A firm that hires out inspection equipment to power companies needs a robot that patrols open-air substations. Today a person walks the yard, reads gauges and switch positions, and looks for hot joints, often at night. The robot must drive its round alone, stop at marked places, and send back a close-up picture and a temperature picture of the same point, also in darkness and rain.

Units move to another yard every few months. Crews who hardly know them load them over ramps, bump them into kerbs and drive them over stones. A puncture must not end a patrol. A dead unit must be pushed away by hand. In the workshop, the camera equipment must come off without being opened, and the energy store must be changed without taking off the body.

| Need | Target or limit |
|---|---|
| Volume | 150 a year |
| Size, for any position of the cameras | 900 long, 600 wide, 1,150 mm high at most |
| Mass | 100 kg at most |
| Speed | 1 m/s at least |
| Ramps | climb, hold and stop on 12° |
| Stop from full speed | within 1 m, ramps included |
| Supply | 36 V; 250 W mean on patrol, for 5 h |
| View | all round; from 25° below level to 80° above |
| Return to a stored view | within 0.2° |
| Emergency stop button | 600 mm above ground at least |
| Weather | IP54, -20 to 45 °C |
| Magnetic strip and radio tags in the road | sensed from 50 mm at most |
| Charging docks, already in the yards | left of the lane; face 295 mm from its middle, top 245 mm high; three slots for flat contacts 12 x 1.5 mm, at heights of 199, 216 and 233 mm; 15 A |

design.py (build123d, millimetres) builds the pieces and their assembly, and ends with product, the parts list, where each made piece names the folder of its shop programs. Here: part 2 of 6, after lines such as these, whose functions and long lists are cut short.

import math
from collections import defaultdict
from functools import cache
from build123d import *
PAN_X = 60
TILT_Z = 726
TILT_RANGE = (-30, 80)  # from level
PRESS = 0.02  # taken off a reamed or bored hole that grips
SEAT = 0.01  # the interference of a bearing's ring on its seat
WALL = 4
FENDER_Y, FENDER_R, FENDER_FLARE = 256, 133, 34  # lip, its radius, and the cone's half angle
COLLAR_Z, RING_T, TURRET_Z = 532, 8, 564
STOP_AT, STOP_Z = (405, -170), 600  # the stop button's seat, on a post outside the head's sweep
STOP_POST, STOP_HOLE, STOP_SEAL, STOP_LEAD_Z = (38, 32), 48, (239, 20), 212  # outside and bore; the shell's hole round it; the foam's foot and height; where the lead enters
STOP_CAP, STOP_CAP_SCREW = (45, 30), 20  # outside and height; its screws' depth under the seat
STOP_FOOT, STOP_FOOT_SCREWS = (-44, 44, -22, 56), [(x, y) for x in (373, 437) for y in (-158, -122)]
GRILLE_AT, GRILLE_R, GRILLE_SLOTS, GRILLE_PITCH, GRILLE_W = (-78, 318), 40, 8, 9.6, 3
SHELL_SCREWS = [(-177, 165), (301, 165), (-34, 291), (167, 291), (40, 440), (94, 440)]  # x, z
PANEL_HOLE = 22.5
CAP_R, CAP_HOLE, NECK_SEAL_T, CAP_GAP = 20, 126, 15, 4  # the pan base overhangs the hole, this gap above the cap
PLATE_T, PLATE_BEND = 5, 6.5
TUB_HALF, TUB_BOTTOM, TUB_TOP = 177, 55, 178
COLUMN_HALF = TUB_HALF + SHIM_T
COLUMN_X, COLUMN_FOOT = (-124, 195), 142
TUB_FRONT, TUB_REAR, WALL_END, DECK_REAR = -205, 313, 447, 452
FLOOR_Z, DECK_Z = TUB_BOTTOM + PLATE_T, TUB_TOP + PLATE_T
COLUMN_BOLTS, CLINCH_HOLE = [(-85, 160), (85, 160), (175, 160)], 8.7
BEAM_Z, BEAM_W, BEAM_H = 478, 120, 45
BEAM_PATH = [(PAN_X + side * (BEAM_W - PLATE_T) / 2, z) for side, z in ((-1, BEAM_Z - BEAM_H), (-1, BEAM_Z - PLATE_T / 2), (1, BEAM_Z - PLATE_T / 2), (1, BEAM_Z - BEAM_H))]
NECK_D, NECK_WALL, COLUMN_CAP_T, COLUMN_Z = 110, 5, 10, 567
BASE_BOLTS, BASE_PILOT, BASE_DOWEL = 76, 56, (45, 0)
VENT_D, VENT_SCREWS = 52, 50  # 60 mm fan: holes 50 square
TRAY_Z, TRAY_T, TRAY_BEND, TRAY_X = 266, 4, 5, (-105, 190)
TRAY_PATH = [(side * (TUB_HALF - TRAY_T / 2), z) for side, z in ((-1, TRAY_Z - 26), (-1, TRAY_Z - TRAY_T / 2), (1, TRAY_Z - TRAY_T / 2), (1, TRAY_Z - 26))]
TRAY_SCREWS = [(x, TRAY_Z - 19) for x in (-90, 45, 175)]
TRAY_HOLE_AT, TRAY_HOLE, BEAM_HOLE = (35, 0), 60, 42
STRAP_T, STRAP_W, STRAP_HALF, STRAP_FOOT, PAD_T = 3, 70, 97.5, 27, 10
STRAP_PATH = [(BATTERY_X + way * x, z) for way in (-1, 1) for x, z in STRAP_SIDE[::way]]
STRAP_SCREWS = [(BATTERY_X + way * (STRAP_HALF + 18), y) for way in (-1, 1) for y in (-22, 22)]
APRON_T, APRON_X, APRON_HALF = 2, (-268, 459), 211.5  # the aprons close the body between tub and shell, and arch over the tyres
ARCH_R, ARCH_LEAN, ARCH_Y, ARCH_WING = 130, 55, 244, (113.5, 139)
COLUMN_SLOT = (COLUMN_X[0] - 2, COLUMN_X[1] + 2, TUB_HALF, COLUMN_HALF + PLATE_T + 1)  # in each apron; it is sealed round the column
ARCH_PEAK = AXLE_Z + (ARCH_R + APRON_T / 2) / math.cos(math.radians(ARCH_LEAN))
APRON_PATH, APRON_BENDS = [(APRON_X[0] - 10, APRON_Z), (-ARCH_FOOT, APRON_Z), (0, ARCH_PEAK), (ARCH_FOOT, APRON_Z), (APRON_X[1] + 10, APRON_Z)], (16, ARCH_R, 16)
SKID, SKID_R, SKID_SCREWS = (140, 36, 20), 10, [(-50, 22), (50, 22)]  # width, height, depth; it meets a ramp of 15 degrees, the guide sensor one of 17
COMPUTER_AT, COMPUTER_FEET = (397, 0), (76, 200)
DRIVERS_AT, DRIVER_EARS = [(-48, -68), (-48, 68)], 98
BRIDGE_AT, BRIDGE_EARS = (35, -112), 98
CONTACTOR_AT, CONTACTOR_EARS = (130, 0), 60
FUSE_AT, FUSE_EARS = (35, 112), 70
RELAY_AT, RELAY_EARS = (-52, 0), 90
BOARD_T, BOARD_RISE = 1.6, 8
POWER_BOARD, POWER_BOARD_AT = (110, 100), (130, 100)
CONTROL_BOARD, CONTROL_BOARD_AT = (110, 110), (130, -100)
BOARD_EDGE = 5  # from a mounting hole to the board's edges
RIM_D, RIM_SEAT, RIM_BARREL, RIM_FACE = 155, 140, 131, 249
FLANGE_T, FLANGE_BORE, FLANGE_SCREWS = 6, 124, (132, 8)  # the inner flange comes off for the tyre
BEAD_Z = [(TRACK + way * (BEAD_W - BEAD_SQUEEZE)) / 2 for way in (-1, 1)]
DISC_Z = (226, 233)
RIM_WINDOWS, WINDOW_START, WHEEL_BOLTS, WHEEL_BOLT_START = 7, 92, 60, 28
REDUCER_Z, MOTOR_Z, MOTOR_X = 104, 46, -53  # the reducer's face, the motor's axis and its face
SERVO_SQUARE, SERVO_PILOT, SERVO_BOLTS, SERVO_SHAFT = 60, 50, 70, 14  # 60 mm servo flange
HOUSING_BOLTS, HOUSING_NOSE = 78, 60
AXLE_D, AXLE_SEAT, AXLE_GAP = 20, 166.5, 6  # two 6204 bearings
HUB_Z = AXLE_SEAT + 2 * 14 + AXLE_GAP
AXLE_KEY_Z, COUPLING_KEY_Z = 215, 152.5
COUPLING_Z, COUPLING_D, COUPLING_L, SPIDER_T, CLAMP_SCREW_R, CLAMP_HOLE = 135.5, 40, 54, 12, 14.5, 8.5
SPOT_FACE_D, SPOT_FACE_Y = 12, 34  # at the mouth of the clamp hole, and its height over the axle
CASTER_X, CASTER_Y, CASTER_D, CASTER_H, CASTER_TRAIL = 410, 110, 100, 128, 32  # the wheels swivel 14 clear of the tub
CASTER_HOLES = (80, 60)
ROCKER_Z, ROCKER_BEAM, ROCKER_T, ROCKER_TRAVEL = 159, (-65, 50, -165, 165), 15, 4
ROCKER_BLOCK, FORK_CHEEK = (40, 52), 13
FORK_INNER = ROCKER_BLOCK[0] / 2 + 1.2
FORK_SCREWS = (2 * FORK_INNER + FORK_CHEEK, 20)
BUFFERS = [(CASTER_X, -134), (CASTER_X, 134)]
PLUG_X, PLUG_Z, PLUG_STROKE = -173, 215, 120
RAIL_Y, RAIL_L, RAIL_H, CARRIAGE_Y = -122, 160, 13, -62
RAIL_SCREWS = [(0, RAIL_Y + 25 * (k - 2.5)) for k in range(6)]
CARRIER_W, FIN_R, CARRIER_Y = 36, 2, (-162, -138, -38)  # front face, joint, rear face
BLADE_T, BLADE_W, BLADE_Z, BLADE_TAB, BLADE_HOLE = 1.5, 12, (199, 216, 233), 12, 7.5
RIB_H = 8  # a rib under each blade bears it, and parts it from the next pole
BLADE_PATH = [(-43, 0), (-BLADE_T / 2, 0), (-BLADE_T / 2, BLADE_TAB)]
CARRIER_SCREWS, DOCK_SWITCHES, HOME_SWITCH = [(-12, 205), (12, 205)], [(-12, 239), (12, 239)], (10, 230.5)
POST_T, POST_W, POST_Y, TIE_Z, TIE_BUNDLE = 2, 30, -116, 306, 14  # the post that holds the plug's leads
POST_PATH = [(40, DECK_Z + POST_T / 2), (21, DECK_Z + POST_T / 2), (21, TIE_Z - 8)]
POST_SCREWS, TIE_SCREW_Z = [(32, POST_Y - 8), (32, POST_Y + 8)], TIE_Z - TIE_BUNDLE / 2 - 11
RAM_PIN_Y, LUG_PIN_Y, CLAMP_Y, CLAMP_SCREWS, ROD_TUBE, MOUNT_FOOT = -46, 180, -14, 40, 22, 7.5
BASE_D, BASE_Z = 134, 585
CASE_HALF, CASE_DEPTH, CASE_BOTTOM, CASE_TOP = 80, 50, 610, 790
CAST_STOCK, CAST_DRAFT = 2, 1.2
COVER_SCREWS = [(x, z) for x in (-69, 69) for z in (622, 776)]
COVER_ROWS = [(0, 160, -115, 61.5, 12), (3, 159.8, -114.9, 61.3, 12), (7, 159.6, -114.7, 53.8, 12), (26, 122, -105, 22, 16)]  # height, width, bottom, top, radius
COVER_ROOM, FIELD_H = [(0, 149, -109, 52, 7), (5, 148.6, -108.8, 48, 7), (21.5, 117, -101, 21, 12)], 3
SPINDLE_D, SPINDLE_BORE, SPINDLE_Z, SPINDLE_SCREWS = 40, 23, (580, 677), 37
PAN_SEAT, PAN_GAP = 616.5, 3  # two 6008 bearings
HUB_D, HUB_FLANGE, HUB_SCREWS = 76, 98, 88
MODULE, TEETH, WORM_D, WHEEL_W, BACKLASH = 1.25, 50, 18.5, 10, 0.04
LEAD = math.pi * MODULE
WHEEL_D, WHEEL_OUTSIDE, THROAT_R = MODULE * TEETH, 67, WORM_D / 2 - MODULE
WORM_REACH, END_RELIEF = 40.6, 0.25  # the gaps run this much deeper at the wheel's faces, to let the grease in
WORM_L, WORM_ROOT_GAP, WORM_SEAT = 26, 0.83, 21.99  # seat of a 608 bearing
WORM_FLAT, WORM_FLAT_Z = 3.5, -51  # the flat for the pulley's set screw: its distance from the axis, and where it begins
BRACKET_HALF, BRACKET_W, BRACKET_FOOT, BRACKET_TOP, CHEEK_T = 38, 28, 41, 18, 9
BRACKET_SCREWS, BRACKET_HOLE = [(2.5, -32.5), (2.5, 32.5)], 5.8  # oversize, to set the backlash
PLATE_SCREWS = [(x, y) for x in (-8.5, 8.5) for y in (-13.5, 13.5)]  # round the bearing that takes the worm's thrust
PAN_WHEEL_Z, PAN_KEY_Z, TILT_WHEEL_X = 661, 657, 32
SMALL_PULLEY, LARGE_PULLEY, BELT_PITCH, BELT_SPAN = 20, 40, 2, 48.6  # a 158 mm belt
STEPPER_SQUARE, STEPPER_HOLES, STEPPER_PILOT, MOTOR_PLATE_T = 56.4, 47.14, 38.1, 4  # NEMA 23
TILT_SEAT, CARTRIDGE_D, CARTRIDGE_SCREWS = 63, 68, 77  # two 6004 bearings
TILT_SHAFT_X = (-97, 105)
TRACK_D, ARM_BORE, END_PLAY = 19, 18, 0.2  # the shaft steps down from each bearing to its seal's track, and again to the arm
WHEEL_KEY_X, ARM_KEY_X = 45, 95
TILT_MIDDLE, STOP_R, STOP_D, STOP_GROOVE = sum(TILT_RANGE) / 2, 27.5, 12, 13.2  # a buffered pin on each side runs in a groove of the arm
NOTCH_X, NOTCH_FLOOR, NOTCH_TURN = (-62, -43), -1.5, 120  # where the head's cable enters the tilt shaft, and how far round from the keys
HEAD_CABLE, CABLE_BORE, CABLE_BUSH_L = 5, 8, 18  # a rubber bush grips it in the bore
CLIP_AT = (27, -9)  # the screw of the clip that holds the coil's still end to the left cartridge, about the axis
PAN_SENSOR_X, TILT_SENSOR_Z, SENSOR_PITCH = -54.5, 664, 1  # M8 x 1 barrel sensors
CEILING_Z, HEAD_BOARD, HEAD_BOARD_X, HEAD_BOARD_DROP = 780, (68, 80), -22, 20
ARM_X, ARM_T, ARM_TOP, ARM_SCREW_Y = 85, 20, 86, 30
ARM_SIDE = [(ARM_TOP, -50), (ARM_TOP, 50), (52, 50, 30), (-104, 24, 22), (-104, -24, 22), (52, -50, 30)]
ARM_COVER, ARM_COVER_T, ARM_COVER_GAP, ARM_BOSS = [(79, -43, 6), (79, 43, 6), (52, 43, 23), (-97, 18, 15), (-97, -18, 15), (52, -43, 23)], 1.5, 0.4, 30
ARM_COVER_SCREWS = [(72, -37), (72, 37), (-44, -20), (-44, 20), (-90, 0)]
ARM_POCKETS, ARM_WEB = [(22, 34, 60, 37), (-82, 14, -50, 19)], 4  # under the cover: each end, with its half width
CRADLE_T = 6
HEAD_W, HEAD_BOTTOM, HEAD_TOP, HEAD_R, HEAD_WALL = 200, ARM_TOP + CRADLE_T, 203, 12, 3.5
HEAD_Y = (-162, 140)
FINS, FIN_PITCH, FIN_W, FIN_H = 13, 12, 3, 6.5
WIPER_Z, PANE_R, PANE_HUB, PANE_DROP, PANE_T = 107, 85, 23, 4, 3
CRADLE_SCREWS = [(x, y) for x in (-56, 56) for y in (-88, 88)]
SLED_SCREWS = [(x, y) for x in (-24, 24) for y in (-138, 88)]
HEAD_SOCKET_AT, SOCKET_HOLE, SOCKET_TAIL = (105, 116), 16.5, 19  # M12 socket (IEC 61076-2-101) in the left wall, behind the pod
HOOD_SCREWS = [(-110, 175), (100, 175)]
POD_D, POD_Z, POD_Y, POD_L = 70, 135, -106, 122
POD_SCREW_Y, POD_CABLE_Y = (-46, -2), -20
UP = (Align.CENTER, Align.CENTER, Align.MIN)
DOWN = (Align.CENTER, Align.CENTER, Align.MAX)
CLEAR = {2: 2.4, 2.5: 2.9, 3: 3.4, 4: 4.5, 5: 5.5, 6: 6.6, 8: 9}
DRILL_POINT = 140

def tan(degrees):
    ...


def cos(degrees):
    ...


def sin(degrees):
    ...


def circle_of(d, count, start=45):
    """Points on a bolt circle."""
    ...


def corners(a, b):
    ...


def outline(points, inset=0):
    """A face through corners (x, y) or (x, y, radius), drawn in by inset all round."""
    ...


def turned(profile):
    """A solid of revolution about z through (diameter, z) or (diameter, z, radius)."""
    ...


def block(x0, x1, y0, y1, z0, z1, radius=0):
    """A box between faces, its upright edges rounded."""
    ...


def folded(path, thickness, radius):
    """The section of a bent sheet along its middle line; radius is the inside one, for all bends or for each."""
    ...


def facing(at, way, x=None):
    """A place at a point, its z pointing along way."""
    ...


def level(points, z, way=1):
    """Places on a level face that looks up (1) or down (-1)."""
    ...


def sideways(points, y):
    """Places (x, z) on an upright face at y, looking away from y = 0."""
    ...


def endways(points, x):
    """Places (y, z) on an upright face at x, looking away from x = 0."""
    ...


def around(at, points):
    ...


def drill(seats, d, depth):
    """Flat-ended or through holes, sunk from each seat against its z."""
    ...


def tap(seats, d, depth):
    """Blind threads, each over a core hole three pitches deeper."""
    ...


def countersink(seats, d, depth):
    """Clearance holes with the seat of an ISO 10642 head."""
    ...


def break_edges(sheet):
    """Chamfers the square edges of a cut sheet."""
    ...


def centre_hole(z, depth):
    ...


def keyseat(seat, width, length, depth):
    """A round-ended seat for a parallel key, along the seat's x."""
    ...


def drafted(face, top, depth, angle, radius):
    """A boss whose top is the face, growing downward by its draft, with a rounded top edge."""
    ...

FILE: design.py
def make_bulkhead():
    half, height = TUB_HALF - PLATE_T, TUB_TOP - FLOOR_Z
    with BuildPart() as bulkhead:
        with BuildSketch():
            add(outline([(-half, 0, PLATE_BEND), (half, 0, PLATE_BEND), (half, height), (-half, height)]))
        extrude(amount=PLATE_T)
        drill(level(around((0, -PLATE_T), SKID_SCREWS), PLATE_T), CLINCH_HOLE, PLATE_T)
    return bulkhead.part


def make_rear_bulkhead():
    """The strap's rear foot passes under it."""
    half, height, notch = TUB_HALF - PLATE_T, TUB_TOP - TUB_BOTTOM, STRAP_W / 2 + 3
    with BuildPart() as bulkhead:
        with BuildSketch():
            right = [(notch, 7, 2), (notch, 0, 0), (half, 0, 0), (half, height, 0)]
            add(outline(right + [(-x, y, r) for x, y, r in right[::-1]]))
        extrude(amount=PLATE_T)
    return bulkhead.part


def make_nose_skid():
    """z points forward from the bulkhead, y upward from the tub's underside."""
    width, height, depth = SKID
    with BuildPart() as skid:
        add(block(-width / 2, width / 2, 0, height, 0, depth))
        fillet(skid.edges().group_by(Axis.Z)[-1].sort_by(Axis.Y)[0], SKID_R)
        drill(level(SKID_SCREWS, depth), CLEAR[6], depth)
    return skid.part


def apron_sheet(inset, coat=0):
    """Both aprons and what lies between them, drawn in from their edge by inset and thicker by coat on each face."""
    right = [(APRON_X[0], APRON_HALF, 10), (-ARCH_WING[1], APRON_HALF, 25), (-ARCH_WING[0], ARCH_Y, 8), (ARCH_WING[0], ARCH_Y, 8), (ARCH_WING[1], APRON_HALF, 25), (APRON_X[1], APRON_HALF, 10)]
    with BuildPart(mode=Mode.PRIVATE) as sheet:
        with BuildSketch(Plane.XZ):
            add(folded(APRON_PATH, APRON_T + 2 * coat, tuple(r - coat for r in APRON_BENDS)))
        extrude(amount=FENDER_Y, both=True)
        with BuildSketch():
            add(outline(right + [(x, -y, r) for x, y, r in right[::-1]], inset))
        extrude(amount=ARCH_PEAK, mode=Mode.INTERSECT)
    return sheet.part


def make_right_apron():
    with BuildPart() as apron:
        for underside in apron_sheet(0).faces().filter_by(lambda face: face.normal_at().Z < -0.1):
            thicken(underside, -APRON_T)
        add(block(TUB_FRONT, WALL_END, -TUB_HALF, TUB_HALF, 0, ARCH_PEAK), mode=Mode.SUBTRACT)
        add(block(*COLUMN_SLOT, 0, ARCH_PEAK), mode=Mode.SUBTRACT)
        split(bisect_by=Plane.XZ, keep=Keep.BOTTOM)
    return apron.part


def make_left_apron():
    with BuildPart() as apron:
        add(make_right_apron())
        mirror(about=Plane.XZ, mode=Mode.REPLACE)
    return apron.part


def make_apron_seal():
    """It clips on the aprons' edge; the shell squeezes its sponge by a quarter."""
    with BuildPart() as seal:
        add(apron_sheet(-6.5, 3))
        add(apron_sheet(3, 4), mode=Mode.SUBTRACT)
        add(apron_sheet(0), mode=Mode.SUBTRACT)
    return seal.part


def make_right_bead():
    """Sealant all round the column's side, against the apron outside and the tub inside."""
    with BuildPart() as bead:
        add(apron_sheet(0))
        add(block(*COLUMN_SLOT, 0, ARCH_PEAK), mode=Mode.INTERSECT)
        add(block(*COLUMN_X, 0, COLUMN_HALF + PLATE_T, 0, ARCH_PEAK), mode=Mode.SUBTRACT)
        add(block(*COLUMN_X, TUB_HALF, COLUMN_HALF, TUB_TOP - PLATE_T, TUB_TOP))
    return bead.part


def make_left_bead():
    with BuildPart() as bead:
        add(make_right_bead())
        mirror(about=Plane.XZ, mode=Mode.REPLACE)
    return bead.part


def make_rear_deck():
    with BuildPart() as deck:
        add(block(TUB_REAR - PLATE_T, DECK_REAR, -TUB_HALF, TUB_HALF, 0, PLATE_T, 3))
        drill(level(around((CASTER_X, 0), corners(*FORK_SCREWS)), PLATE_T), CLEAR[6], PLATE_T)
        drill(level(around(COMPUTER_AT, corners(*COMPUTER_FEET)) + BUFFERS + STOP_FOOT_SCREWS, PLATE_T), CLINCH_HOLE, PLATE_T)
    return deck.part


def make_plug_deck():
    with BuildPart() as deck:
        add(block(TUB_FRONT - PLUG_X, 40, -204, 204, 0, PLATE_T, 5))
        drill(level(RAIL_SCREWS, PLATE_T), 3, PLATE_T)
        drill(level([(x * CLAMP_SCREWS / 2, CLAMP_Y) for x in (-1, 1)] + [(x, LUG_PIN_Y + 8) for x in (-18, 18)] + POST_SCREWS, PLATE_T), 4, PLATE_T)
    return deck.part


def make_column_side():
    (front, rear), foot = COLUMN_X, COLUMN_FOOT
    with BuildPart() as side:
        with BuildSketch():
            add(outline([(front, foot, 6), (-56, foot, 6), (-56, 162, 12), (56, 162, 12), (56, foot, 6), (rear, foot, 6), (rear, 305, 20),
                         (PAN_X + 68, BEAM_Z + 6, 6), (PAN_X - 68, BEAM_Z + 6, 6), (front, 358, 12)]))
            add(outline([(-15, 300, 12), (145, 300, 12), (105, 410, 12), (15, 410, 12)]), mode=Mode.SUBTRACT)
        extrude(amount=PLATE_T)
        drill(level([GRILLE_AT], PLATE_T), VENT_D, PLATE_T)
        drill(level(around(GRILLE_AT, corners(VENT_SCREWS, VENT_SCREWS)) + TRAY_SCREWS, PLATE_T), CLEAR[4], PLATE_T)
        drill(level(COLUMN_BOLTS, PLATE_T), CLEAR[6], PLATE_T)
        drill(level(SHELL_SCREWS[2:], PLATE_T), CLINCH_HOLE, PLATE_T)
    return side.part


def make_column_beam():
    with BuildPart() as beam:
        with BuildSketch(Plane.XZ):
            add(folded(BEAM_PATH, PLATE_T, PLATE_BEND))
        extrude(amount=COLUMN_HALF, both=True)
        drill(level([(PAN_X, 0)], BEAM_Z), BEAM_HOLE, PLATE_T)
        drill(level(around((PAN_X, 0), circle_of(BASE_BOLTS, 4)), BEAM_Z), 18, PLATE_T)  # the base's bolts and their key pass here
    return beam.part


def make_column_neck():
    with BuildPart() as neck:
        with BuildSketch():
            Circle(NECK_D / 2)
            Circle(NECK_D / 2 - NECK_WALL, mode=Mode.SUBTRACT)
        extrude(amount=COLUMN_Z - COLUMN_CAP_T - BEAM_Z)
    return neck.part


def make_column_cap():
    with BuildPart() as cap:
        Cylinder(NECK_D / 2, COLUMN_CAP_T, align=DOWN)
        drill(level([(0, 0)], 0), BASE_PILOT, COLUMN_CAP_T)
        drill(level([BASE_DOWEL], 0), 5 - PRESS, COLUMN_CAP_T)
        drill(level(circle_of(BASE_BOLTS, 4), 0), CLEAR[8], COLUMN_CAP_T)
    return cap.part


def board_holes(size):
    return corners(size[0] - 2 * BOARD_EDGE, size[1] - 2 * BOARD_EDGE)


TRAY_UNITS = [("Servo driver", DRIVERS_AT[0], 0, DRIVER_EARS), ("Servo driver", DRIVERS_AT[1], 0, DRIVER_EARS), ("Wireless bridge", BRIDGE_AT, 90, BRIDGE_EARS),
              ("Contactor", CONTACTOR_AT, 0, CONTACTOR_EARS), ("Main fuse", FUSE_AT, 90, FUSE_EARS), ("Stop relay", RELAY_AT, 0, RELAY_EARS)]  # name, place, turn, screw spacing


def ear_holes(at, turn, spacing):
    return around(at, circle_of(spacing, 2, turn))


def make_tray():
    with BuildPart() as tray:
        with BuildSketch(Plane.YZ.offset(TRAY_X[0])):
            add(folded(TRAY_PATH, TRAY_T, TRAY_BEND))
        extrude(amount=TRAY_X[1] - TRAY_X[0])
        drill(sideways(TRAY_SCREWS, -TUB_HALF) + sideways(TRAY_SCREWS, TUB_HALF), 4, TRAY_T)
        drill(level([p for _, *unit in TRAY_UNITS for p in ear_holes(*unit)], TRAY_Z), 4, TRAY_T)
        drill(level(around(POWER_BOARD_AT, board_holes(POWER_BOARD)) + around(CONTROL_BOARD_AT, board_holes(CONTROL_BOARD)), TRAY_Z), 4.2, TRAY_T)
        drill(level([TRAY_HOLE_AT], TRAY_Z), TRAY_HOLE, TRAY_T)
    return tray.part


def make_post_foot():
    """About the stop button's post; a hole clears the rocker buffer's stud."""
    back = (-STOP_AT[0], -STOP_AT[1])
    with BuildPart() as foot:
        add(block(*STOP_FOOT, 0, PLATE_T, 6))
        drill(level(around(back, STOP_FOOT_SCREWS), PLATE_T), CLEAR[6], PLATE_T)
        drill(level(around(back, BUFFERS[:1]), PLATE_T), 14, PLATE_T)
    return foot.part


def make_stop_post():
    """It stands on its foot; the button's lead enters at the front."""
    (outside, bore), foot = STOP_POST, DECK_Z + PLATE_T
    with BuildPart() as post:
        add(ring(bore, outside, 0, STOP_Z - WALL - foot))
        drill(endways([(0, STOP_Z - STOP_CAP_SCREW - foot)], outside / 2), 4, outside)
        drill(endways([(0, STOP_LEAD_Z - foot)], -outside / 2), 9, 10)
    return post.part


def make_stop_cap():
    """Carries the stop button, and slips over the post; its top lies on z = 0."""
    (outside, height), bore = STOP_CAP, STOP_POST[0] + 0.2
    with BuildPart() as cap:
        add(turned([(PANEL_HOLE, 0), (outside, 0, 2), (outside, -height), (bore, -height), (bore, -WALL), (PANEL_HOLE, -WALL)]))
        seats = [at for way in (-1, 1) for at in endways([(0, -STOP_CAP_SCREW)], way * outside / 2)]
        drill(seats, 8, 0.5)
        drill(seats, CLEAR[4], 10)
    return cap.part


def make_post_seal():
    """Foam between the post and the shell's hole."""
    return make_spacer(STOP_POST[0] + 0.1, STOP_HOLE, STOP_SEAL[1])


def make_battery_strap():
    with BuildPart() as strap:
        with BuildSketch(Plane.XZ):
            add(folded(STRAP_PATH, STRAP_T, STRAP_T))
        extrude(amount=STRAP_W / 2, both=True)
        drill(level(STRAP_SCREWS, TUB_BOTTOM + STRAP_T), CLEAR[5], STRAP_T)
    return strap.part


def make_battery_pad():
    with BuildPart() as pad:
        add(block(-85, 85, -STRAP_W / 2, STRAP_W / 2, 0, PAD_T, 3))
    return pad.part


def make_board(size):
    with BuildPart() as board:
        Box(*size, BOARD_T, align=UP)
        drill(level(board_holes(size), BOARD_T), 3.2, BOARD_T)
    return board.part


def make_power_board():
    return make_board(POWER_BOARD)


def make_control_board():
    return make_board(CONTROL_BOARD)


def make_pan_tilt_board():
    return make_board(HEAD_BOARD)


# ---------------------------------------------------------------- drive wheels
CLAMP_SEAT = facing((-CLAMP_SCREW_R, 4, -(COUPLING_L + SPIDER_T) / 4), (0, 1, 0))  # of a coupling hub's screw, from the coupling's middle
SPOT_FACE = facing((-CLAMP_SCREW_R, SPOT_FACE_Y, COUPLING_Z + CLAMP_SEAT.position.Z), (0, -1, 0))


def make_axle_housing():
    wall, groove, nose = TUB_HALF - PLATE_T, HUB_Z + 1.85, HUB_Z + 10
    with BuildPart() as housing:
        add(turned([(51, REDUCER_Z), (79, REDUCER_Z), (80, REDUCER_Z + 0.5), (80, wall - 20), (93, wall - 20), (94, wall - 19.5), (94, wall - 0.5), (93, wall),
                    (HOUSING_NOSE, wall), (HOUSING_NOSE, nose - 1), (HOUSING_NOSE - 2, nose), (48, nose), (47 - SEAT, nose - 0.5),
                    (47 - SEAT, groove), (49.5, groove), (49.5, HUB_Z), (47 - SEAT, HUB_Z), (47 - SEAT, AXLE_SEAT), (COUPLING_D + 2, AXLE_SEAT),
                    (COUPLING_D + 2, REDUCER_Z + 4), (SERVO_PILOT, REDUCER_Z + 4), (SERVO_PILOT, REDUCER_Z + 0.5)]))
        tap(level(circle_of(HOUSING_BOLTS, 4), wall), 8, 14)
        tap(level(circle_of(SERVO_BOLTS, 4), REDUCER_Z, -1), 5, 10)
        drill([Pos(Z=COUPLING_Z) * CLAMP_SEAT * Rot(X=180)], CLAMP_HOLE, 40)  # the coupling is clamped through this hole
        drill([SPOT_FACE], SPOT_FACE_D, 10)
    return housing.part


def make_axle():
    start, collar, end, slip = COUPLING_Z + SPIDER_T / 2, AXLE_SEAT - 3, 229.5, AXLE_D - 0.04
    with BuildPart() as axle:
        add(turned([(0, start), (AXLE_D - 1, start), (AXLE_D - 0.02, start + 0.5), (AXLE_D - 0.02, collar), (25, collar), (26, collar + 0.5), (26, AXLE_SEAT),
                    (AXLE_D + SEAT, AXLE_SEAT), (AXLE_D + SEAT, HUB_Z - 0.5), (slip, HUB_Z), (slip, end - 1), (slip - 2, end), (0, end)]))
        tap(level([(0, 0)], end), 8, 16)
        keyseat(facing((AXLE_D / 2, 0, AXLE_KEY_Z), (1, 0, 0), (0, 0, 1)), 6, 25, 3.5)
        keyseat(facing((AXLE_D / 2, 0, COUPLING_KEY_Z), (1, 0, 0), (0, 0, 1)), 6, 20, 3.5)
    return axle.part


def make_spacer(bore, outside, length):
    with BuildPart() as spacer:
        add(turned([(bore, 0), (outside, 0), (outside, length), (bore, length)]))
    return spacer.part


def make_inner_spacer():
    return make_spacer(AXLE_D + 0.2, 27, AXLE_GAP)


def make_outer_spacer():
    return make_spacer(41, 46.8, AXLE_GAP)


def make_hub():
    flange, seat, end = DISC_Z[0] - 10, 230, 238
    with BuildPart() as hub:
        add(turned([(AXLE_D + 1, HUB_Z), (28, HUB_Z), (28, HUB_Z + 1), (33, HUB_Z + 1), (35, HUB_Z + 3), (35, flange), (79, flange), (80, flange + 0.5), (80, DISC_Z[0] - 0.5), (79, DISC_Z[0]),
                    (35.95, DISC_Z[0]), (35.95, end - 1), (34, end), (28, end), (27, end - 0.5), (27, seat), (AXLE_D, seat), (AXLE_D, HUB_Z + 0.5)]))
        drill(level(circle_of(WHEEL_BOLTS, 4, WHEEL_BOLT_START), DISC_Z[0]), 8, 10)
        add(block(0, 12.8, -3, 3, HUB_Z, seat), mode=Mode.SUBTRACT)
    return hub.part


def make_rim():
    (back, front), (inner, bead), outer = DISC_Z, BEAD_Z, RIM_FACE
    with BuildPart() as rim:
        add(turned([(FLANGE_BORE, inner), (RIM_SEAT - 2, inner), (RIM_SEAT, inner + 3), (RIM_SEAT, bead), (RIM_D, bead), (RIM_D, outer, 1.5),
                    (RIM_BARREL + 13, outer, 3), (RIM_BARREL, outer - 9, 3), (RIM_BARREL, front, 1.5), (80, front), (76, front - 2), (36, front - 2),
                    (36, back + 0.5), (37, back), (FLANGE_BORE, back)]))
        with BuildSketch(Plane.XY.offset(front)):
            with PolarLocations(0.001, RIM_WINDOWS, WINDOW_START):
                add(outline([(41, 0, 3.2), (61, -16, 3.2), (61, 16, 3.2)]))
        extrude(amount=back - front, mode=Mode.SUBTRACT)
        drill(level(circle_of(WHEEL_BOLTS, 4, WHEEL_BOLT_START), front), CLEAR[8], front - back)
        tap(level(circle_of(*FLANGE_SCREWS), inner, -1), 4, 12)
    return rim.part


def make_rim_flange():
    with BuildPart() as flange:
        add(ring(FLANGE_BORE - 6, RIM_D, 0, FLANGE_T))
        countersink(level(circle_of(*FLANGE_SCREWS), 0, -1), 4, FLANGE_T)
    return flange.part


# ---------------------------------------------------------------- rocking beam of the casters; about the pivot
def make_rocker_beam():
    with BuildPart() as beam:
        add(block(*ROCKER_BEAM, 0, ROCKER_T, 8))
        break_edges(beam)
        drill(level([p for y in (-CASTER_Y, CASTER_Y) for p in around((0, y), corners(*CASTER_HOLES))], ROCKER_T), 8, ROCKER_T)
        drill(level([(0, -17), (0, 17)], ROCKER_T), CLEAR[8], ROCKER_T)
    return beam.part


def make_rocker_block():
    (length, width), foot = ROCKER_BLOCK, CASTER_H + ROCKER_T - ROCKER_Z
    with BuildPart() as pivot:
        with BuildSketch(Plane.YZ):
            add(outline([(-width / 2, foot), (width / 2, foot), (width / 2, 11, 10), (-width / 2, 11, 10)]))
            Circle(7, mode=Mode.SUBTRACT)
        extrude(amount=length / 2, both=True)
        tap(level([(0, -17), (0, 17)], foot, -1), 8, 14)
    return pivot.part


def make_rocker_fork():
    top, outer = TUB_TOP - ROCKER_Z, FORK_INNER + FORK_CHEEK
    with BuildPart() as fork:
        with BuildSketch(Plane.XZ):
            add(outline([(-outer, top), (-outer, -13), (-FORK_INNER, -13), (-FORK_INNER, top - 5, 0), (FORK_INNER, top - 5, 0), (FORK_INNER, -13), (outer, -13), (outer, top)]))
        extrude(amount=18, both=True)
        drill(endways([(0, 0)], outer), 12, 2 * outer)
        tap(level(corners(*FORK_SCREWS), top), 6, 13)
    return fork.part


def make_rocker_pin():
    d, groove = 11.95, FORK_INNER + FORK_CHEEK + 0.1
    half = [(d, groove), (9, groove), (9, groove + 1.3), (d, groove + 1.3), (d, groove + 3.5), (d - 1, groove + 4), (0, groove + 4)]
    with BuildPart() as pin:
        add(turned([(w, -z) for w, z in half[::-1]] + half))
        centre_hole(groove + 4, 2)
    return pin.part


# ---------------------------------------------------------------- charging plug; x from the plug's axis
def make_carrier_rear():
    _, front, rear = CARRIER_Y
    foot, top = DECK_Z + RAIL_H, 234
    with BuildPart() as carrier:
        add(block(-CARRIER_W / 2, CARRIER_W / 2, front, rear, foot, top, 1))
        with BuildSketch(Plane.XY.offset(top)):  # cable duct
            with Locations((0, front)):
                SlotOverall(110, 11, rotation=90)
        extrude(amount=200 - top, mode=Mode.SUBTRACT)
        with BuildSketch(Plane.XY.offset(top)):  # the ram's flat tongue can't twist in this slot
            with Locations((0, rear)):
                SlotOverall(38, 6.4, rotation=90)
        extrude(amount=PLUG_Z - 5 - top, mode=Mode.SUBTRACT)
        seats = around((0, CARRIAGE_Y), corners(20, 15))
        drill(level(seats, top), CLEAR[3], top - foot)
        drill(level(seats, top), 6, top - foot - 7)
        drill(endways([(RAM_PIN_Y, PLUG_Z)], CARRIER_W / 2), 5, CARRIER_W)
        tap(sideways(CARRIER_SCREWS, front), 4, 12)
    return carrier.part


def blade_screws():
    return [(0, z + BLADE_HOLE) for z in BLADE_Z]


def make_carrier_front():
    (front, rear, _), foot = CARRIER_Y, DECK_Z + RAIL_H
    with BuildPart() as nose:
        with BuildSketch(Plane.YZ):  # its fin lifts the flap and shields the blades
            add(outline([(rear, foot), (rear, 253), (-210, 253, FIN_R), (-210, 247, FIN_R), (front - RIB_H, 247), (front - RIB_H, foot)]))
        extrude(amount=CARRIER_W / 2, both=True)
        for z in BLADE_Z:
            add(block(-CARRIER_W, CARRIER_W, front - RIB_H, front, z - BLADE_T / 2 - 0.1, z + BLADE_TAB + 0.5), mode=Mode.SUBTRACT)
        drill(sideways(blade_screws() + CARRIER_SCREWS, front), CLEAR[4], rear - front)
        drill(sideways(blade_screws(), front), 9, NUTS[4][1])
        drill(sideways(DOCK_SWITCHES, front), 6, rear - front)
    return nose.part


def make_blade():
    with BuildPart() as blade:
        with BuildSketch(Plane.YZ):
            add(folded(BLADE_PATH, BLADE_T, BLADE_T))
        extrude(amount=BLADE_W / 2, both=True)
        fillet(blade.edges().filter_by(Axis.Z).group_by(Axis.Y)[0], 5)
        fillet(blade.edges().filter_by(Axis.Y).group_by(Axis.Z)[-1], 4)
        drill(sideways([(0, BLADE_HOLE)], -BLADE_T), CLEAR[4], BLADE_T)
    return blade.part


def make_lead_post():
    with BuildPart() as post:
        with BuildSketch(Plane.XZ.offset(-POST_Y)):
            add(folded(POST_PATH, POST_T, POST_T))
        extrude(amount=POST_W / 2, both=True)
        drill(level(POST_SCREWS, DECK_Z + POST_T), CLEAR[4], POST_T)
        drill(endways([(POST_Y, TIE_SCREW_Z)], POST_PATH[-1][0] + POST_T / 2), CLEAR[4], POST_T)
    return post.part


def clamp_half(height):
    with BuildPart(mode=Mode.PRIVATE) as half:
        add(block(-28, 28, -8, 8, 0.3, height))
        drill(sideways([(0, 0)], -8), ROD_TUBE, 16)
        drill(level([(-CLAMP_SCREWS / 2, 0), (CLAMP_SCREWS / 2, 0)], height), CLEAR[4], height)
    return half.part


def make_lower_mount():
    with BuildPart() as mount:
        add(clamp_half(PLUG_Z - DECK_Z - 15))
    return mount.part


def make_upper_mount():
    with BuildPart() as mount:
        add(clamp_half(22))
        drill(sideways([(HOME_SWITCH[0], HOME_SWITCH[1] - PLUG_Z)], -8), 6, 16)
    return mount.part


def make_rear_mount():
    height = PLUG_Z - DECK_Z
    with BuildPart() as mount:
        add(block(-24, 24, -8, 16, 0, MOUNT_FOOT))
        for x in (-12, 5.2):
            add(block(x, x + 6.8, -8, 16, 0, height + 8))
        add(block(-12, 12, -8, 16, 0, height - 12))
        drill(endways([(0, height)], 12), 6 - PRESS, 24)
        drill(level([(-18, 8), (18, 8)], MOUNT_FOOT), CLEAR[4], MOUNT_FOOT)
    return mount.part


# ---------------------------------------------------------------- pan-tilt unit
def make_pan_base():
    foot, rim, pilot, end = SPINDLE_Z[0], TURRET_Z + CAP_GAP, BASE_PILOT - 0.3, COLUMN_Z - 5
    with BuildPart() as base:
        add(turned([(24, end), (pilot - 2, end), (pilot, end + 1), (pilot, COLUMN_Z), (NECK_D, COLUMN_Z), (NECK_D + 2, rim), (BASE_D, rim, 3), (BASE_D, BASE_Z, 9),
                    (51, BASE_Z), (50, BASE_Z - 0.5), (50, foot), (24, foot)]))
        tap(level(circle_of(BASE_BOLTS, 4), COLUMN_Z, -1), 8, 12)
        drill(level([BASE_DOWEL], COLUMN_Z, -1), 5.1, 8)
        seats = level(circle_of(SPINDLE_SCREWS, 4, 0), end, -1)
        drill(seats, CLEAR[5], foot - end)
        drill(seats, 9.5, COLUMN_Z + 6 - end)
        drill(level([(PAN_SENSOR_X, 0)], BASE_Z), 6.5, 2)  # the home switch sees this mark
    return base.part

def make_spindle():
    (foot, top), nut, slip = SPINDLE_Z, PAN_WHEEL_Z + WHEEL_W / 2, SPINDLE_D - 0.04
    seats_end = PAN_SEAT + 30 + PAN_GAP
    with BuildPart() as spindle:
        add(turned([(SPINDLE_BORE + 1, foot), (49, foot), (49.96, foot + 0.5), (49.96, PAN_SEAT - 3), (47, PAN_SEAT - 1), (47, PAN_SEAT), (SPINDLE_D + SEAT, PAN_SEAT), (SPINDLE_D + SEAT, seats_end - 0.5),
                    (slip, seats_end), (slip, nut - 1.5), (37.6, nut - 1.5), (37.6, nut + 1.5), (SPINDLE_D, nut + 1.5), (SPINDLE_D, top - 1), (SPINDLE_D - 2, top),
                    (SPINDLE_BORE + 1, top), (SPINDLE_BORE, top - 0.5), (SPINDLE_BORE, foot + 0.5)]))  # M40 x 1.5 above the relief
        tap(level(circle_of(SPINDLE_SCREWS, 4, 0), foot, -1), 5, 10)
        tap(level(circle_of(30.5, 2, 0), top), 3, 6)
        keyseat(facing((0, SPINDLE_D / 2, PAN_KEY_Z), (0, 1, 0), (0, 0, 1)), 6, 14, 3.5)
    return spindle.part


def make_pan_hub():
    foot, lip, bore = CASE_BOTTOM - 4, PAN_SEAT + 30 + PAN_GAP, 68 - PRESS
    with BuildPart() as hub:
        add(turned([(69, foot), (HUB_FLANGE - 1, foot), (HUB_FLANGE, foot + 0.5), (HUB_FLANGE, CASE_BOTTOM), (HUB_D - 0.06, CASE_BOTTOM), (HUB_D - 0.06, lip), (67, lip + 2.5),
                    (61, lip + 2.5), (61, lip), (bore, lip), (bore, PAN_SEAT), (71, PAN_SEAT), (71, PAN_SEAT - 2.65), (bore, PAN_SEAT - 2.65), (bore, foot + 0.5)]))
        drill(level(circle_of(HUB_SCREWS, 4), foot, -1), CLEAR[4], 4)
    return hub.part


def make_pan_spacer():
    return make_spacer(61, 67.8, PAN_GAP)


def make_spindle_spacer():
    """Between the inner rings, so that the locknut clamps the wheel without loading the balls."""
    return make_spacer(SPINDLE_D + 0.2, 47, PAN_GAP)


def meshing_point(radius, z, side):
    """The point of the wheel that one flank of the worm's thread touches with this radius, z from the wheel's middle plane."""
    reach = math.sqrt(radius**2 - z**2)
    thread_half = (LEAD - WORM_ROOT_GAP + BACKLASH) / 2 - (radius - WORM_D / 2 + 1.25 * MODULE) * tan(20)
    along = side * thread_half + MODULE / 2 * math.atan(z / reach)
    slope = side * tan(20) * reach / radius + MODULE / 2 * z / radius**2
    x = WORM_REACH - reach
    y = (WHEEL_D / 2 - x) / slope  # where the flank's normal passes through the pitch point
    return Vector(x, y, z).rotate(Axis.Z, math.degrees((along - y) / (WHEEL_D / 2)))


def flank_point(r, z, side):
    """The meshing point that lies r from the wheel's axis."""
    low, high = THROAT_R - MODULE / 2, WORM_D / 2 + 2 * MODULE
    for _ in range(30):
        middle = (low + high) / 2
        point = meshing_point(middle, z, side)
        low, high = (middle, high) if math.hypot(point.X, point.Y) > r else (low, middle)
    return point


@cache
def worm_teeth():
    """What a hob like the worm leaves when it is fed straight in: the flanks wrap round the worm, and touch it along lines."""
    pitch, tip, sections = 360 / TEETH, WHEEL_OUTSIDE / 2, []
    for z in (k * WHEEL_W / 4 for k in range(-2, 3)):
        root, edges = WORM_REACH - math.sqrt((WORM_D / 2 + 1.25 * MODULE) ** 2 - z**2), []
        relief = END_RELIEF * (2 * z / WHEEL_W) ** 4
        gap = [[flank_point(r, z, side) - Vector(relief, 0, 0) for r in (root, (root + tip + relief) / 2, tip + relief)] for side in (-1, 1)]
        for k in range(TEETH):
            down, up = ([p.rotate(Axis.Z, (k + 0.5) * pitch) for p in flank] for flank in gap)
            edges += [Edge.make_spline(down[::-1], parameters=[0, 0.5, 1]), Edge.make_line(down[0], up[0]),
                      Edge.make_spline(up, parameters=[0, 0.5, 1]), Edge.make_line(up[2], down[2].rotate(Axis.Z, pitch))]
        sections.append(Wire(edges))
    with BuildPart(mode=Mode.PRIVATE) as teeth:
        add(Solid.make_loft(sections))
        Torus(WORM_REACH, THROAT_R, mode=Mode.SUBTRACT)
    return teeth.part


WHEEL_HUBS = {"pan": (SPINDLE_D, 50, 47, PAN_WHEEL_Z - PAN_SEAT - 30 - PAN_GAP), "tilt": (20, 34, 27, TILT_SEAT - TILT_WHEEL_X - END_PLAY)}  # bore, hub, its nose, its length from the teeth's middle


def wheel_blank(axis):
    bore, hub, nose, length = WHEEL_HUBS[axis]
    half = WHEEL_W / 2
    return turned([(bore + 1, half), (WHEEL_OUTSIDE, half), (WHEEL_OUTSIDE, -half), (hub, -half), (hub, (hub - nose) / 2 - length), (nose, -length), (bore + 1, -length),
                   (bore, 0.5 - length), (bore, half - 0.5)])


def worm_wheel(axis):
    """Throated and right-handed, its teeth centred on z = 0, with a tooth on +x."""
    bore, hub, _, length = WHEEL_HUBS[axis]
    with BuildPart() as wheel:
        add(worm_teeth())
        Cylinder(hub / 2 + 1, WHEEL_W, mode=Mode.SUBTRACT)
        add(wheel_blank(axis) & ring(0, hub + 2, -length, WHEEL_W))
        add(block(0, bore / 2 + 2.8, -3, 3, -length, WHEEL_W), mode=Mode.SUBTRACT)
    return wheel.part


def make_pan_wheel():
    return worm_wheel("pan")


def make_tilt_wheel():
    return worm_wheel("tilt")


def worm_journals(stock=0):
    """The pulley's end and the far end, each from its shoulder outward."""
    seat, journal = BRACKET_HALF - 7, 8 + SEAT / 2
    ends = ([(journal, -seat), (journal, -BRACKET_HALF), (7.98, -BRACKET_HALF - 0.5), (7.98, -58), (7, -58.5)], [(journal, seat), (journal, BRACKET_HALF - 1), (7, BRACKET_HALF - 0.5)])
    return [[(d + stock, z) for d, z in end] for end in ends]


def worm_blank(stock=0):
    seat, half, tip = BRACKET_HALF - 7, WORM_L / 2, WORM_D + 2 * MODULE
    near, far = worm_journals(stock)
    body = [(tip, half - 3.25), (14.5, half), (14.5, seat - 3.5), (11.5, seat - 2), (11.5, seat)]
    return turned([(0, near[-1][1]), *near[::-1], *[(d, -z) for d, z in body[::-1]], *body, *far, (0, far[-1][1])])


def make_worm():
    """One right-handed start; the groove faces -x at z = 0."""
    root, over, start = WORM_D / 2 - 1.25 * MODULE, WORM_D / 2 + MODULE + 0.3, -4.5 * LEAD
    wide = WORM_ROOT_GAP / 2 + (over - root) * tan(20)
    with BuildPart(mode=Mode.PRIVATE) as turn:
        with BuildSketch(Plane.XZ):
            add(outline([(root, start - WORM_ROOT_GAP / 2), (over, start - wide), (over, start + wide), (root, start + WORM_ROOT_GAP / 2)]))
        sweep(path=Edge.make_helix(LEAD, LEAD, WORM_D / 2, (0, 0, start)), is_frenet=True)
    with BuildPart() as worm:
        add(worm_blank())
        for k in range(9):
            with Locations((0, 0, k * LEAD)):
                add(turn.part, mode=Mode.SUBTRACT)
        add(block(WORM_FLAT, 5, -4, 4, PULLEY_Z, WORM_FLAT_Z), mode=Mode.SUBTRACT)
    return worm.part


def make_worm_bracket():
    """Along the worm's axis z; the wheel lies toward -x, the foot at -y."""
    inner = BRACKET_HALF - CHEEK_T
    with BuildPart() as bracket:
        with BuildSketch():
            add(outline([(-BRACKET_W / 2, -BRACKET_FOOT), (BRACKET_W / 2, -BRACKET_FOOT), (BRACKET_W / 2, BRACKET_TOP), (-BRACKET_W / 2, BRACKET_TOP)]))
        extrude(amount=BRACKET_HALF, both=True)
        add(block(-20, 20, -14, 20, -inner, inner), mode=Mode.SUBTRACT)
        with Locations(facing((-WORM_REACH, 0, 0), (0, 1, 0))):  # room for the bearing hub
            Cylinder(HUB_D / 2 + 1, 100, mode=Mode.SUBTRACT)
        Cylinder(WORM_SEAT / 2, 100, mode=Mode.SUBTRACT)
        tap(level(PLATE_SCREWS, BRACKET_HALF) + level(PLATE_SCREWS, -BRACKET_HALF, -1), 3, 6)
        tap(sideways(BRACKET_SCREWS, -BRACKET_FOOT), 5, 11)
    return bracket.part


def stepper_holes():
    return around((0, BELT_SPAN), corners(STEPPER_HOLES, STEPPER_HOLES))


def make_motor_plate():
    half, neck = STEPPER_SQUARE / 2, BRACKET_W / 2
    with BuildPart() as plate:
        with BuildSketch():
            right = [(neck, -BRACKET_TOP - 1, 3), (neck, BELT_SPAN - half, 4), (half, BELT_SPAN - half, 3), (half, BELT_SPAN + half, 3)]
            add(outline(right + [(-x, y, r) for x, y, r in right[::-1]]))
        extrude(amount=MOTOR_PLATE_T)
        drill(level([(0, 0)], MOTOR_PLATE_T), 17, MOTOR_PLATE_T)
        drill(level([(0, BELT_SPAN)], MOTOR_PLATE_T), STEPPER_PILOT + 1.4, MOTOR_PLATE_T)  # the motor slides to tighten the belt
        drill(level(stepper_holes(), MOTOR_PLATE_T), 4, MOTOR_PLATE_T)
        countersink(level(PLATE_SCREWS, 0, -1), 3, MOTOR_PLATE_T)
    return plate.part


def make_thrust_plate():
    with BuildPart() as plate:
        add(block(-BRACKET_W / 2, BRACKET_W / 2, -BRACKET_TOP, BRACKET_TOP, 0, MOTOR_PLATE_T, 3))
        drill(level([(0, 0)], MOTOR_PLATE_T), 17, MOTOR_PLATE_T)
        countersink(level(PLATE_SCREWS, MOTOR_PLATE_T), 3, MOTOR_PLATE_T)
    return plate.part


FLOOR_SEAT, WALL_SEAT = PAN_WHEEL_Z - BRACKET_FOOT, TILT_WHEEL_X + BRACKET_FOOT
SEAT_DEPTH = 26  # the pads are milled this far in from the case's faces
FLOOR_PAD, WALL_PAD, CEILING_PAD = (-40, 40), (TILT_Z - 38, TILT_Z + 33), (-54, 12)
CLAMP_LUGS, CLAMP_LUG_T = {(-66, 642): 180, (66, 642): 0, (40, 773.5): 90}, 6  # the casting is screwed down by these for milling: hole, and way to the wall; thinner than the wall, they freeze before it


def case_opening(pads):
    """The case's inside at the parting, with its screw lugs."""
    x, floor, roof, lug = 74, 617, CEILING_Z + 1.5, 13
    floor_pad = [(FLOOR_PAD[0] - 4, floor, 3), (FLOOR_PAD[0], FLOOR_SEAT + 3, 3), (FLOOR_PAD[1], FLOOR_SEAT + 3, 3), (FLOOR_PAD[1] + 4, floor, 3)] * pads
    wall_pad = [(x, WALL_PAD[0] - 4, 2), (WALL_SEAT - 3, WALL_PAD[0], 2), (WALL_SEAT - 3, WALL_PAD[1], 2), (x, WALL_PAD[1] + 4, 2)] * pads
    roof_pad = [(CEILING_PAD[1] + 4, roof, 2), (CEILING_PAD[1], CEILING_Z - 3, 2), (CEILING_PAD[0], CEILING_Z - 3, 2), (CEILING_PAD[0] - 3, roof, 1)] * pads
    return outline([(lug - x, floor, 3), *floor_pad, (x - lug, floor, 3), (x - lug, floor + lug, 7), (x, floor + lug, 3), *wall_pad, (x, 768, 3), (x - lug, 768, 7), (x - lug, roof, 3), *roof_pad,
                    (lug - x, roof, 2), (lug - x, 768, 7), (-x, 768, 3), (-x, floor + lug, 3), (lug - x, floor + lug, 7)])


@cache
def case_casting():
    """The case as it leaves the sand, parted at y = 0."""
    side, depth = CASE_HALF + CAST_STOCK + 0.5, CASE_DEPTH + CAST_STOCK
    outside = outline([(x, z, 14) for x, z in ((-side, CASE_BOTTOM - CAST_STOCK - 0.5), (side, CASE_BOTTOM - CAST_STOCK - 0.5), (side, CASE_TOP + 1), (-side, CASE_TOP + 1))])
    with BuildPart(mode=Mode.PRIVATE) as half:
        with BuildSketch(Plane.XZ):
            add(outside)
        extrude(amount=depth, taper=CAST_DRAFT)
        with BuildSketch(Plane.XZ) as narrow:
            add(case_opening(True))
        with BuildSketch(Plane.XZ.offset(depth)) as wide:
            add(case_opening(True))
            offset(amount=depth * tan(CAST_DRAFT))
        loft([narrow.sketch, wide.sketch], ruled=True, mode=Mode.SUBTRACT)
        with BuildSketch(Plane.XZ) as lugs:
            with Locations(*(Pos(*at) * Rot(Z=way) * Pos(X=2.5) for at, way in CLAMP_LUGS.items())):
                RectangleRounded(19, 14, 3)
        extrude(lugs.sketch, CLAMP_LUG_T / 2, taper=3)
        fillet([e for e in half.edges(Select.NEW) if e.center().Y < -1], 2)
        mirror(about=Plane.XZ)
    return half.part


def head_board_posts():
    return around((HEAD_BOARD_X, 0), board_holes(HEAD_BOARD))


def cartridge_seat(side):
    """On the tilt axis, z outward; x points to the stop pin, where the arm's tail is in the middle of its range."""
    return facing((0, 0, TILT_Z), (side, 0, 0), (0, -sin(TILT_MIDDLE), -cos(TILT_MIDDLE)))


def make_case():
    inner = CASE_DEPTH - SEAT_DEPTH
    with BuildPart() as case:
        add(case_casting())
        add(block(-CASE_HALF, CASE_HALF, -CASE_DEPTH, CASE_DEPTH, CASE_BOTTOM, 800), mode=Mode.INTERSECT)
        add(block(FLOOR_PAD[0] - 5, FLOOR_PAD[1] + 5, inner, CASE_DEPTH, FLOOR_SEAT, FLOOR_SEAT + 5), mode=Mode.SUBTRACT)
        add(block(WALL_SEAT - 5, WALL_SEAT, -CASE_DEPTH, -inner, WALL_PAD[0] - 5, WALL_PAD[1] + 5), mode=Mode.SUBTRACT)
        for y in (-CASE_DEPTH, inner):
            add(block(CEILING_PAD[0] - 3, CEILING_PAD[1] + 5, y, y + SEAT_DEPTH, CEILING_Z - 5, CEILING_Z), mode=Mode.SUBTRACT)
        for y in (-CASE_DEPTH, CASE_DEPTH):
            tap(sideways(COVER_SCREWS, y), 4, 9)
        drill(sideways(CLAMP_LUGS, CLAMP_LUG_T / 2), CLEAR[6], CLAMP_LUG_T)
        drill(level([(0, 0)], CASE_BOTTOM, -1), HUB_D, 15)
        drill(level(circle_of(HUB_SCREWS, 4), CASE_BOTTOM, -1), 4, 15)
        drill(level([(z, WORM_REACH + x) for x, z in BRACKET_SCREWS], CASE_BOTTOM, -1), BRACKET_HOLE, 15)
        drill(level([(PAN_SENSOR_X, 0)], CASE_BOTTOM, -1), 8, 10)
        for side in (-1, 1):
            drill(endways([(0, TILT_Z)], side * CASE_HALF), CARTRIDGE_D, 12)
            drill([cartridge_seat(side) * at for at in level(circle_of(CARTRIDGE_SCREWS, 4), CASE_HALF)], 3, 12)
        drill(endways([(-WORM_REACH - x, TILT_Z + z) for x, z in BRACKET_SCREWS], CASE_HALF), BRACKET_HOLE, 12)
        drill(endways([(0, TILT_SENSOR_Z)], -CASE_HALF), 8, 12)
        drill(level(head_board_posts(), CASE_TOP + 2), CLEAR[3], 16)
        drill(level(head_board_posts(), CASE_TOP + 2), 8, 5)
    return case.part


def cover_loft(rows, below):
    rows = [(-below, rows[0][1] + 0.1 * below, rows[0][2] - 0.05 * below, rows[0][3] + 0.05 * below, rows[0][4]), *rows[1:]]
    with BuildPart(mode=Mode.PRIVATE) as part:
        for z, width, bottom, top, radius in rows:
            with BuildSketch(Plane.XY.offset(z)):
                with Locations((0, (bottom + top) / 2)):
                    RectangleRounded(width, top - bottom, radius)
        loft(ruled=True)
        fillet(part.edges().group_by(Axis.Z)[-1], 5)
    return part.part


def cover_screws():
    return [(x, z - TILT_Z) for x, z in COVER_SCREWS]


@cache
def cover_room():
    """The cover's inside, round its screw bosses."""
    with BuildPart(mode=Mode.PRIVATE) as room:
        add(cover_loft(COVER_ROOM, CAST_STOCK))
        with Locations((0, -64)):  # under the raised field
            add(drafted(outline([(-40, -17, 6), (40, -17, 6), (40, 17, 6), (-40, 17, 6)]), COVER_ROOM[-1][0] + FIELD_H, 5, 35, 3))
        for x, y in cover_screws():
            with Locations((x + math.copysign(4, x), y + math.copysign(4, y), -5)):
                Cone(11, 12, 30, align=UP, mode=Mode.SUBTRACT)
    return room.part


@cache
def cover_casting():
    face = COVER_ROWS[-1][0]
    with BuildPart(mode=Mode.PRIVATE) as cover:
        add(cover_loft(COVER_ROWS, CAST_STOCK))
        with BuildSketch(Plane.XY.offset(face - 1)):  # a raised field for the type plate, ramped at its top
            with Locations((0, -57)):
                RectangleRounded(98, 66, 5)
        with BuildSketch(Plane.XY.offset(face + FIELD_H)):
            with Locations((0, -64)):
                RectangleRounded(90, 44, 4)
        loft(ruled=True)
        fillet(cover.faces().filter_by(Plane.XY).filter_by_position(Axis.Z, face - 0.1, face + 0.1)[0].inner_wires()[0].edges(), 2.5)
        with BuildSketch(Plane.XY.offset(face + FIELD_H)):
            with Locations((0, -64)):
                RectangleRounded(80, 34, 3)
        extrude(amount=1.2, taper=15)
        add(cover_room(), mode=Mode.SUBTRACT)
    return cover.part


def make_case_cover():
    with BuildPart() as cover:
        add(cover_casting())
        split(bisect_by=Plane.XY, keep=Keep.TOP)
        drill(level(cover_screws(), 30), CLEAR[4], 30)
        drill(level(cover_screws(), 30), 8.5, 25)
    return cover.part


def make_case_gasket():
    _, width, bottom, top, radius = COVER_ROWS[0]
    with BuildPart() as gasket:
        with BuildSketch():
            with Locations((0, (bottom + top) / 2)):
                RectangleRounded(width, top - bottom, radius)
            with Locations((0, -TILT_Z)):
                add(case_opening(False), mode=Mode.SUBTRACT)
        extrude(amount=1)
        drill(level(cover_screws(), 1), CLEAR[4], 1)
    return gasket.part


CLIP_SEAT = facing((-TILT_SEAT, CLIP_AT[0], TILT_Z + CLIP_AT[1]), (1, 0, 0), (0, -1, 0))


def make_cartridge():
    """Carries a seal, and slides over the outer ring of a 6004 bearing (H7); z runs outward along the tilt axis."""
    seat, face, bore = TILT_SEAT + 12, CASE_HALF + 4, 42.01
    with BuildPart() as cartridge:
        add(turned([(43, TILT_SEAT), (CARTRIDGE_D - 2, TILT_SEAT), (CARTRIDGE_D - 0.06, TILT_SEAT + 1), (CARTRIDGE_D - 0.06, CASE_HALF), (86, CASE_HALF), (86, face - 0.5), (85, face),
                    (24, face), (24, seat + 7), (35, seat + 7), (35, seat + 0.5), (36, seat), (bore, seat), (bore, TILT_SEAT + 0.5)]))
        countersink(level(circle_of(CARTRIDGE_SCREWS, 4), face), 3, 4)
        drill(level([(STOP_R, 0)], face), 6 - PRESS, face - TILT_SEAT)
        tap([cartridge_seat(-1).inverse() * CLIP_SEAT], 4, 9)
    return cartridge.part


def make_tilt_shaft():
    """Along z, with its keys on +x."""
    (left, right), shoulder, seat, slip = TILT_SHAFT_X, TILT_WHEEL_X - WHEEL_W / 2, 20 + SEAT, ARM_BORE - 0.03
    steps = [(seat, TILT_SEAT + 11.5), (TRACK_D, TILT_SEAT + 12.5), (TRACK_D, ARM_X - 2), (slip, ARM_X - 0.5)]
    with BuildPart() as shaft:
        add(turned([(12, left), (slip - 2, left), (slip, left + 1), *[(d, -z) for d, z in steps[::-1]], (seat, -TILT_SEAT), (23, -TILT_SEAT), (23, shoulder), (seat, shoulder),
                    *steps, (slip, right - 1), (slip - 2, right), (0, right), (0, -40 + CABLE_BORE / 2 / tan(DRILL_POINT / 2)), (CABLE_BORE, -40),
                    (CABLE_BORE, left + 15 + 1.25 / tan(DRILL_POINT / 2)), (10.5, left + 15), (10.5, left + 10), (12, left + 10)]))  # M12 x 1.5 for the gland
        centre_hole(right, 2.5)
        keyseat(facing((10, 0, WHEEL_KEY_X), (1, 0, 0), (0, 0, 1)), 6, 25, 3.5)
        keyseat(facing((ARM_BORE / 2, 0, ARM_KEY_X), (1, 0, 0), (0, 0, 1)), 6, 18, 3.5)
        with Locations(Rot(Z=NOTCH_TURN)):  # the cable turns with the shaft from this notch outward
            add(block(NOTCH_FLOOR, 12, -12, 12, *NOTCH_X), mode=Mode.SUBTRACT)
    return shaft.part


def make_arm():
    """z runs outward along the tilt axis from the arm's inner face; x points to the head."""
    half = TILT_RANGE[1] - TILT_MIDDLE - math.degrees((STOP_GROOVE - STOP_D) / 2 / STOP_R)
    groove = Edge.make_circle(STOP_R, start_angle=180 - half, end_angle=180 + half)
    with BuildPart() as arm:
        with BuildSketch():
            add(outline(ARM_SIDE))
        extrude(amount=ARM_T)
        fillet([e for e in arm.edges().group_by(Axis.Z)[-1] if e.center().X < ARM_TOP - 1], 5)
        with BuildSketch(Plane.XY.offset(ARM_T)):  # the cover's recess
            add(outline(ARM_COVER))
            Circle(ARM_BOSS / 2, mode=Mode.SUBTRACT)
        extrude(amount=-ARM_COVER_T, mode=Mode.SUBTRACT)
        with BuildSketch(Plane.XY.offset(ARM_WEB)):  # pockets
            for x0, y0, x1, y1 in ARM_POCKETS:
                add(outline([(x0, -y0, 6.5), (x1, -y1, 6.5), (x1, y1, 6.5), (x0, y0, 6.5)]))
        extrude(amount=ARM_T, mode=Mode.SUBTRACT)
        with BuildSketch():  # the stop pin's groove
            SlotArc(groove, STOP_GROOVE)
        extrude(amount=14, mode=Mode.SUBTRACT)
        drill(level([(0, 0)], ARM_T), ARM_BORE, ARM_T)
        add(block(0, ARM_BORE / 2 + 2.8, -3, 3, 0, ARM_T), mode=Mode.SUBTRACT)
        tap(endways([(y, ARM_T / 2) for y in (-ARM_SCREW_Y, ARM_SCREW_Y)], ARM_TOP), 6, 12)
        tap(level(ARM_COVER_SCREWS, ARM_T - ARM_COVER_T), 3, 6)
        drill(sideways([(0, 7)], 45), 6, 40)
        drill(sideways([(0, 7)], 45), 7, 22)
    return arm.part


def make_arm_cover():
    with BuildPart() as cover:
        with BuildSketch():
            add(outline(ARM_COVER, ARM_COVER_GAP))
            Circle(ARM_BOSS / 2 + ARM_COVER_GAP, mode=Mode.SUBTRACT)
        extrude(amount=ARM_COVER_T)
        drill(level(ARM_COVER_SCREWS, ARM_COVER_T), CLEAR[3], ARM_COVER_T)
    return cover.part


# ---------------------------------------------------------------- head
def make_cradle():
    side = ARM_X + ARM_T
    with BuildPart() as cradle:
        with BuildSketch():
            right = [(66, -100, 8), (66, -50, 5), (side, -50, 4), (side, 50, 4), (66, 50, 5), (66, 100, 8)]
            add(outline(right + [(-x, y, r) for x, y, r in right[::-1]]))
        extrude(amount=CRADLE_T)
        countersink(level(corners(2 * ARM_X + ARM_T, 2 * ARM_SCREW_Y), CRADLE_T), 6, CRADLE_T)
        drill(level(CRADLE_SCREWS, CRADLE_T), CLEAR[6], CRADLE_T)
    return cradle.part


def head_outline(inset):
    half = HEAD_W / 2 - inset
    return outline([(x, z, HEAD_R - inset) for x, z in ((-half, HEAD_BOTTOM + inset), (half, HEAD_BOTTOM + inset), (half, HEAD_TOP - inset), (-half, HEAD_TOP - inset))])


def housing_section():
    with BuildSketch(mode=Mode.PRIVATE) as section:
        add(head_outline(0))
        add(head_outline(HEAD_WALL), mode=Mode.SUBTRACT)
        with Locations((0, HEAD_TOP + FIN_H / 2 - 1)):
            with GridLocations(FIN_PITCH, 1, FINS, 1):
                RectangleRounded(FIN_W, FIN_H + 2, 1)
        with Locations([(side * (HEAD_W / 2 - 4), z) for side in (-1, 1) for z in (HOOD_SCREWS[0][1], POD_Z)]):  # ribs for the screws of hood and pods
            RectangleRounded(6, 14, 1.5)
    return section.sketch


def make_housing():
    with BuildPart() as housing:
        with BuildSketch(Plane.XZ.offset(-HEAD_Y[1])):
            add(housing_section())
        extrude(amount=HEAD_Y[1] - HEAD_Y[0])
        drill(level(CRADLE_SCREWS, HEAD_BOTTOM, -1), CLEAR[6], HEAD_WALL)
        countersink(level(SLED_SCREWS, HEAD_BOTTOM, -1), 4, HEAD_WALL)
        drill(endways([HEAD_SOCKET_AT], -HEAD_W / 2), SOCKET_HOLE, HEAD_WALL)
        for x in (-HEAD_W / 2, HEAD_W / 2):
            drill(endways(HOOD_SCREWS, x), 4, 7)
            drill(endways([(y, POD_Z) for y in POD_SCREW_Y], x), 5, 7)
            drill(endways([(POD_CABLE_Y, POD_Z)], x), 6, 7)
    return housing.part


def pane_outline(grow, radius):
    """The half-round pane about the wiper's axis, grown all round."""
    with BuildSketch(mode=Mode.PRIVATE) as pane:
        Circle(PANE_R + grow)
        Circle(PANE_HUB - grow, mode=Mode.SUBTRACT)
        split(bisect_by=Plane((0, -PANE_DROP - grow, 0), z_dir=(0, 1, 0)), keep=Keep.TOP)
        fillet(pane.vertices().group_by(Axis.Y)[0], radius)
    return pane.sketch


def spigot_outline():
    """What enters the housing, clear of its ribs."""
    with BuildSketch(mode=Mode.PRIVATE) as spigot:
        add(head_outline(HEAD_WALL + 0.4))
        add(outline([(-92.6, 0), (92.6, 0), (92.6, 300), (-92.6, 300)]), mode=Mode.INTERSECT)
    return spigot.sketch
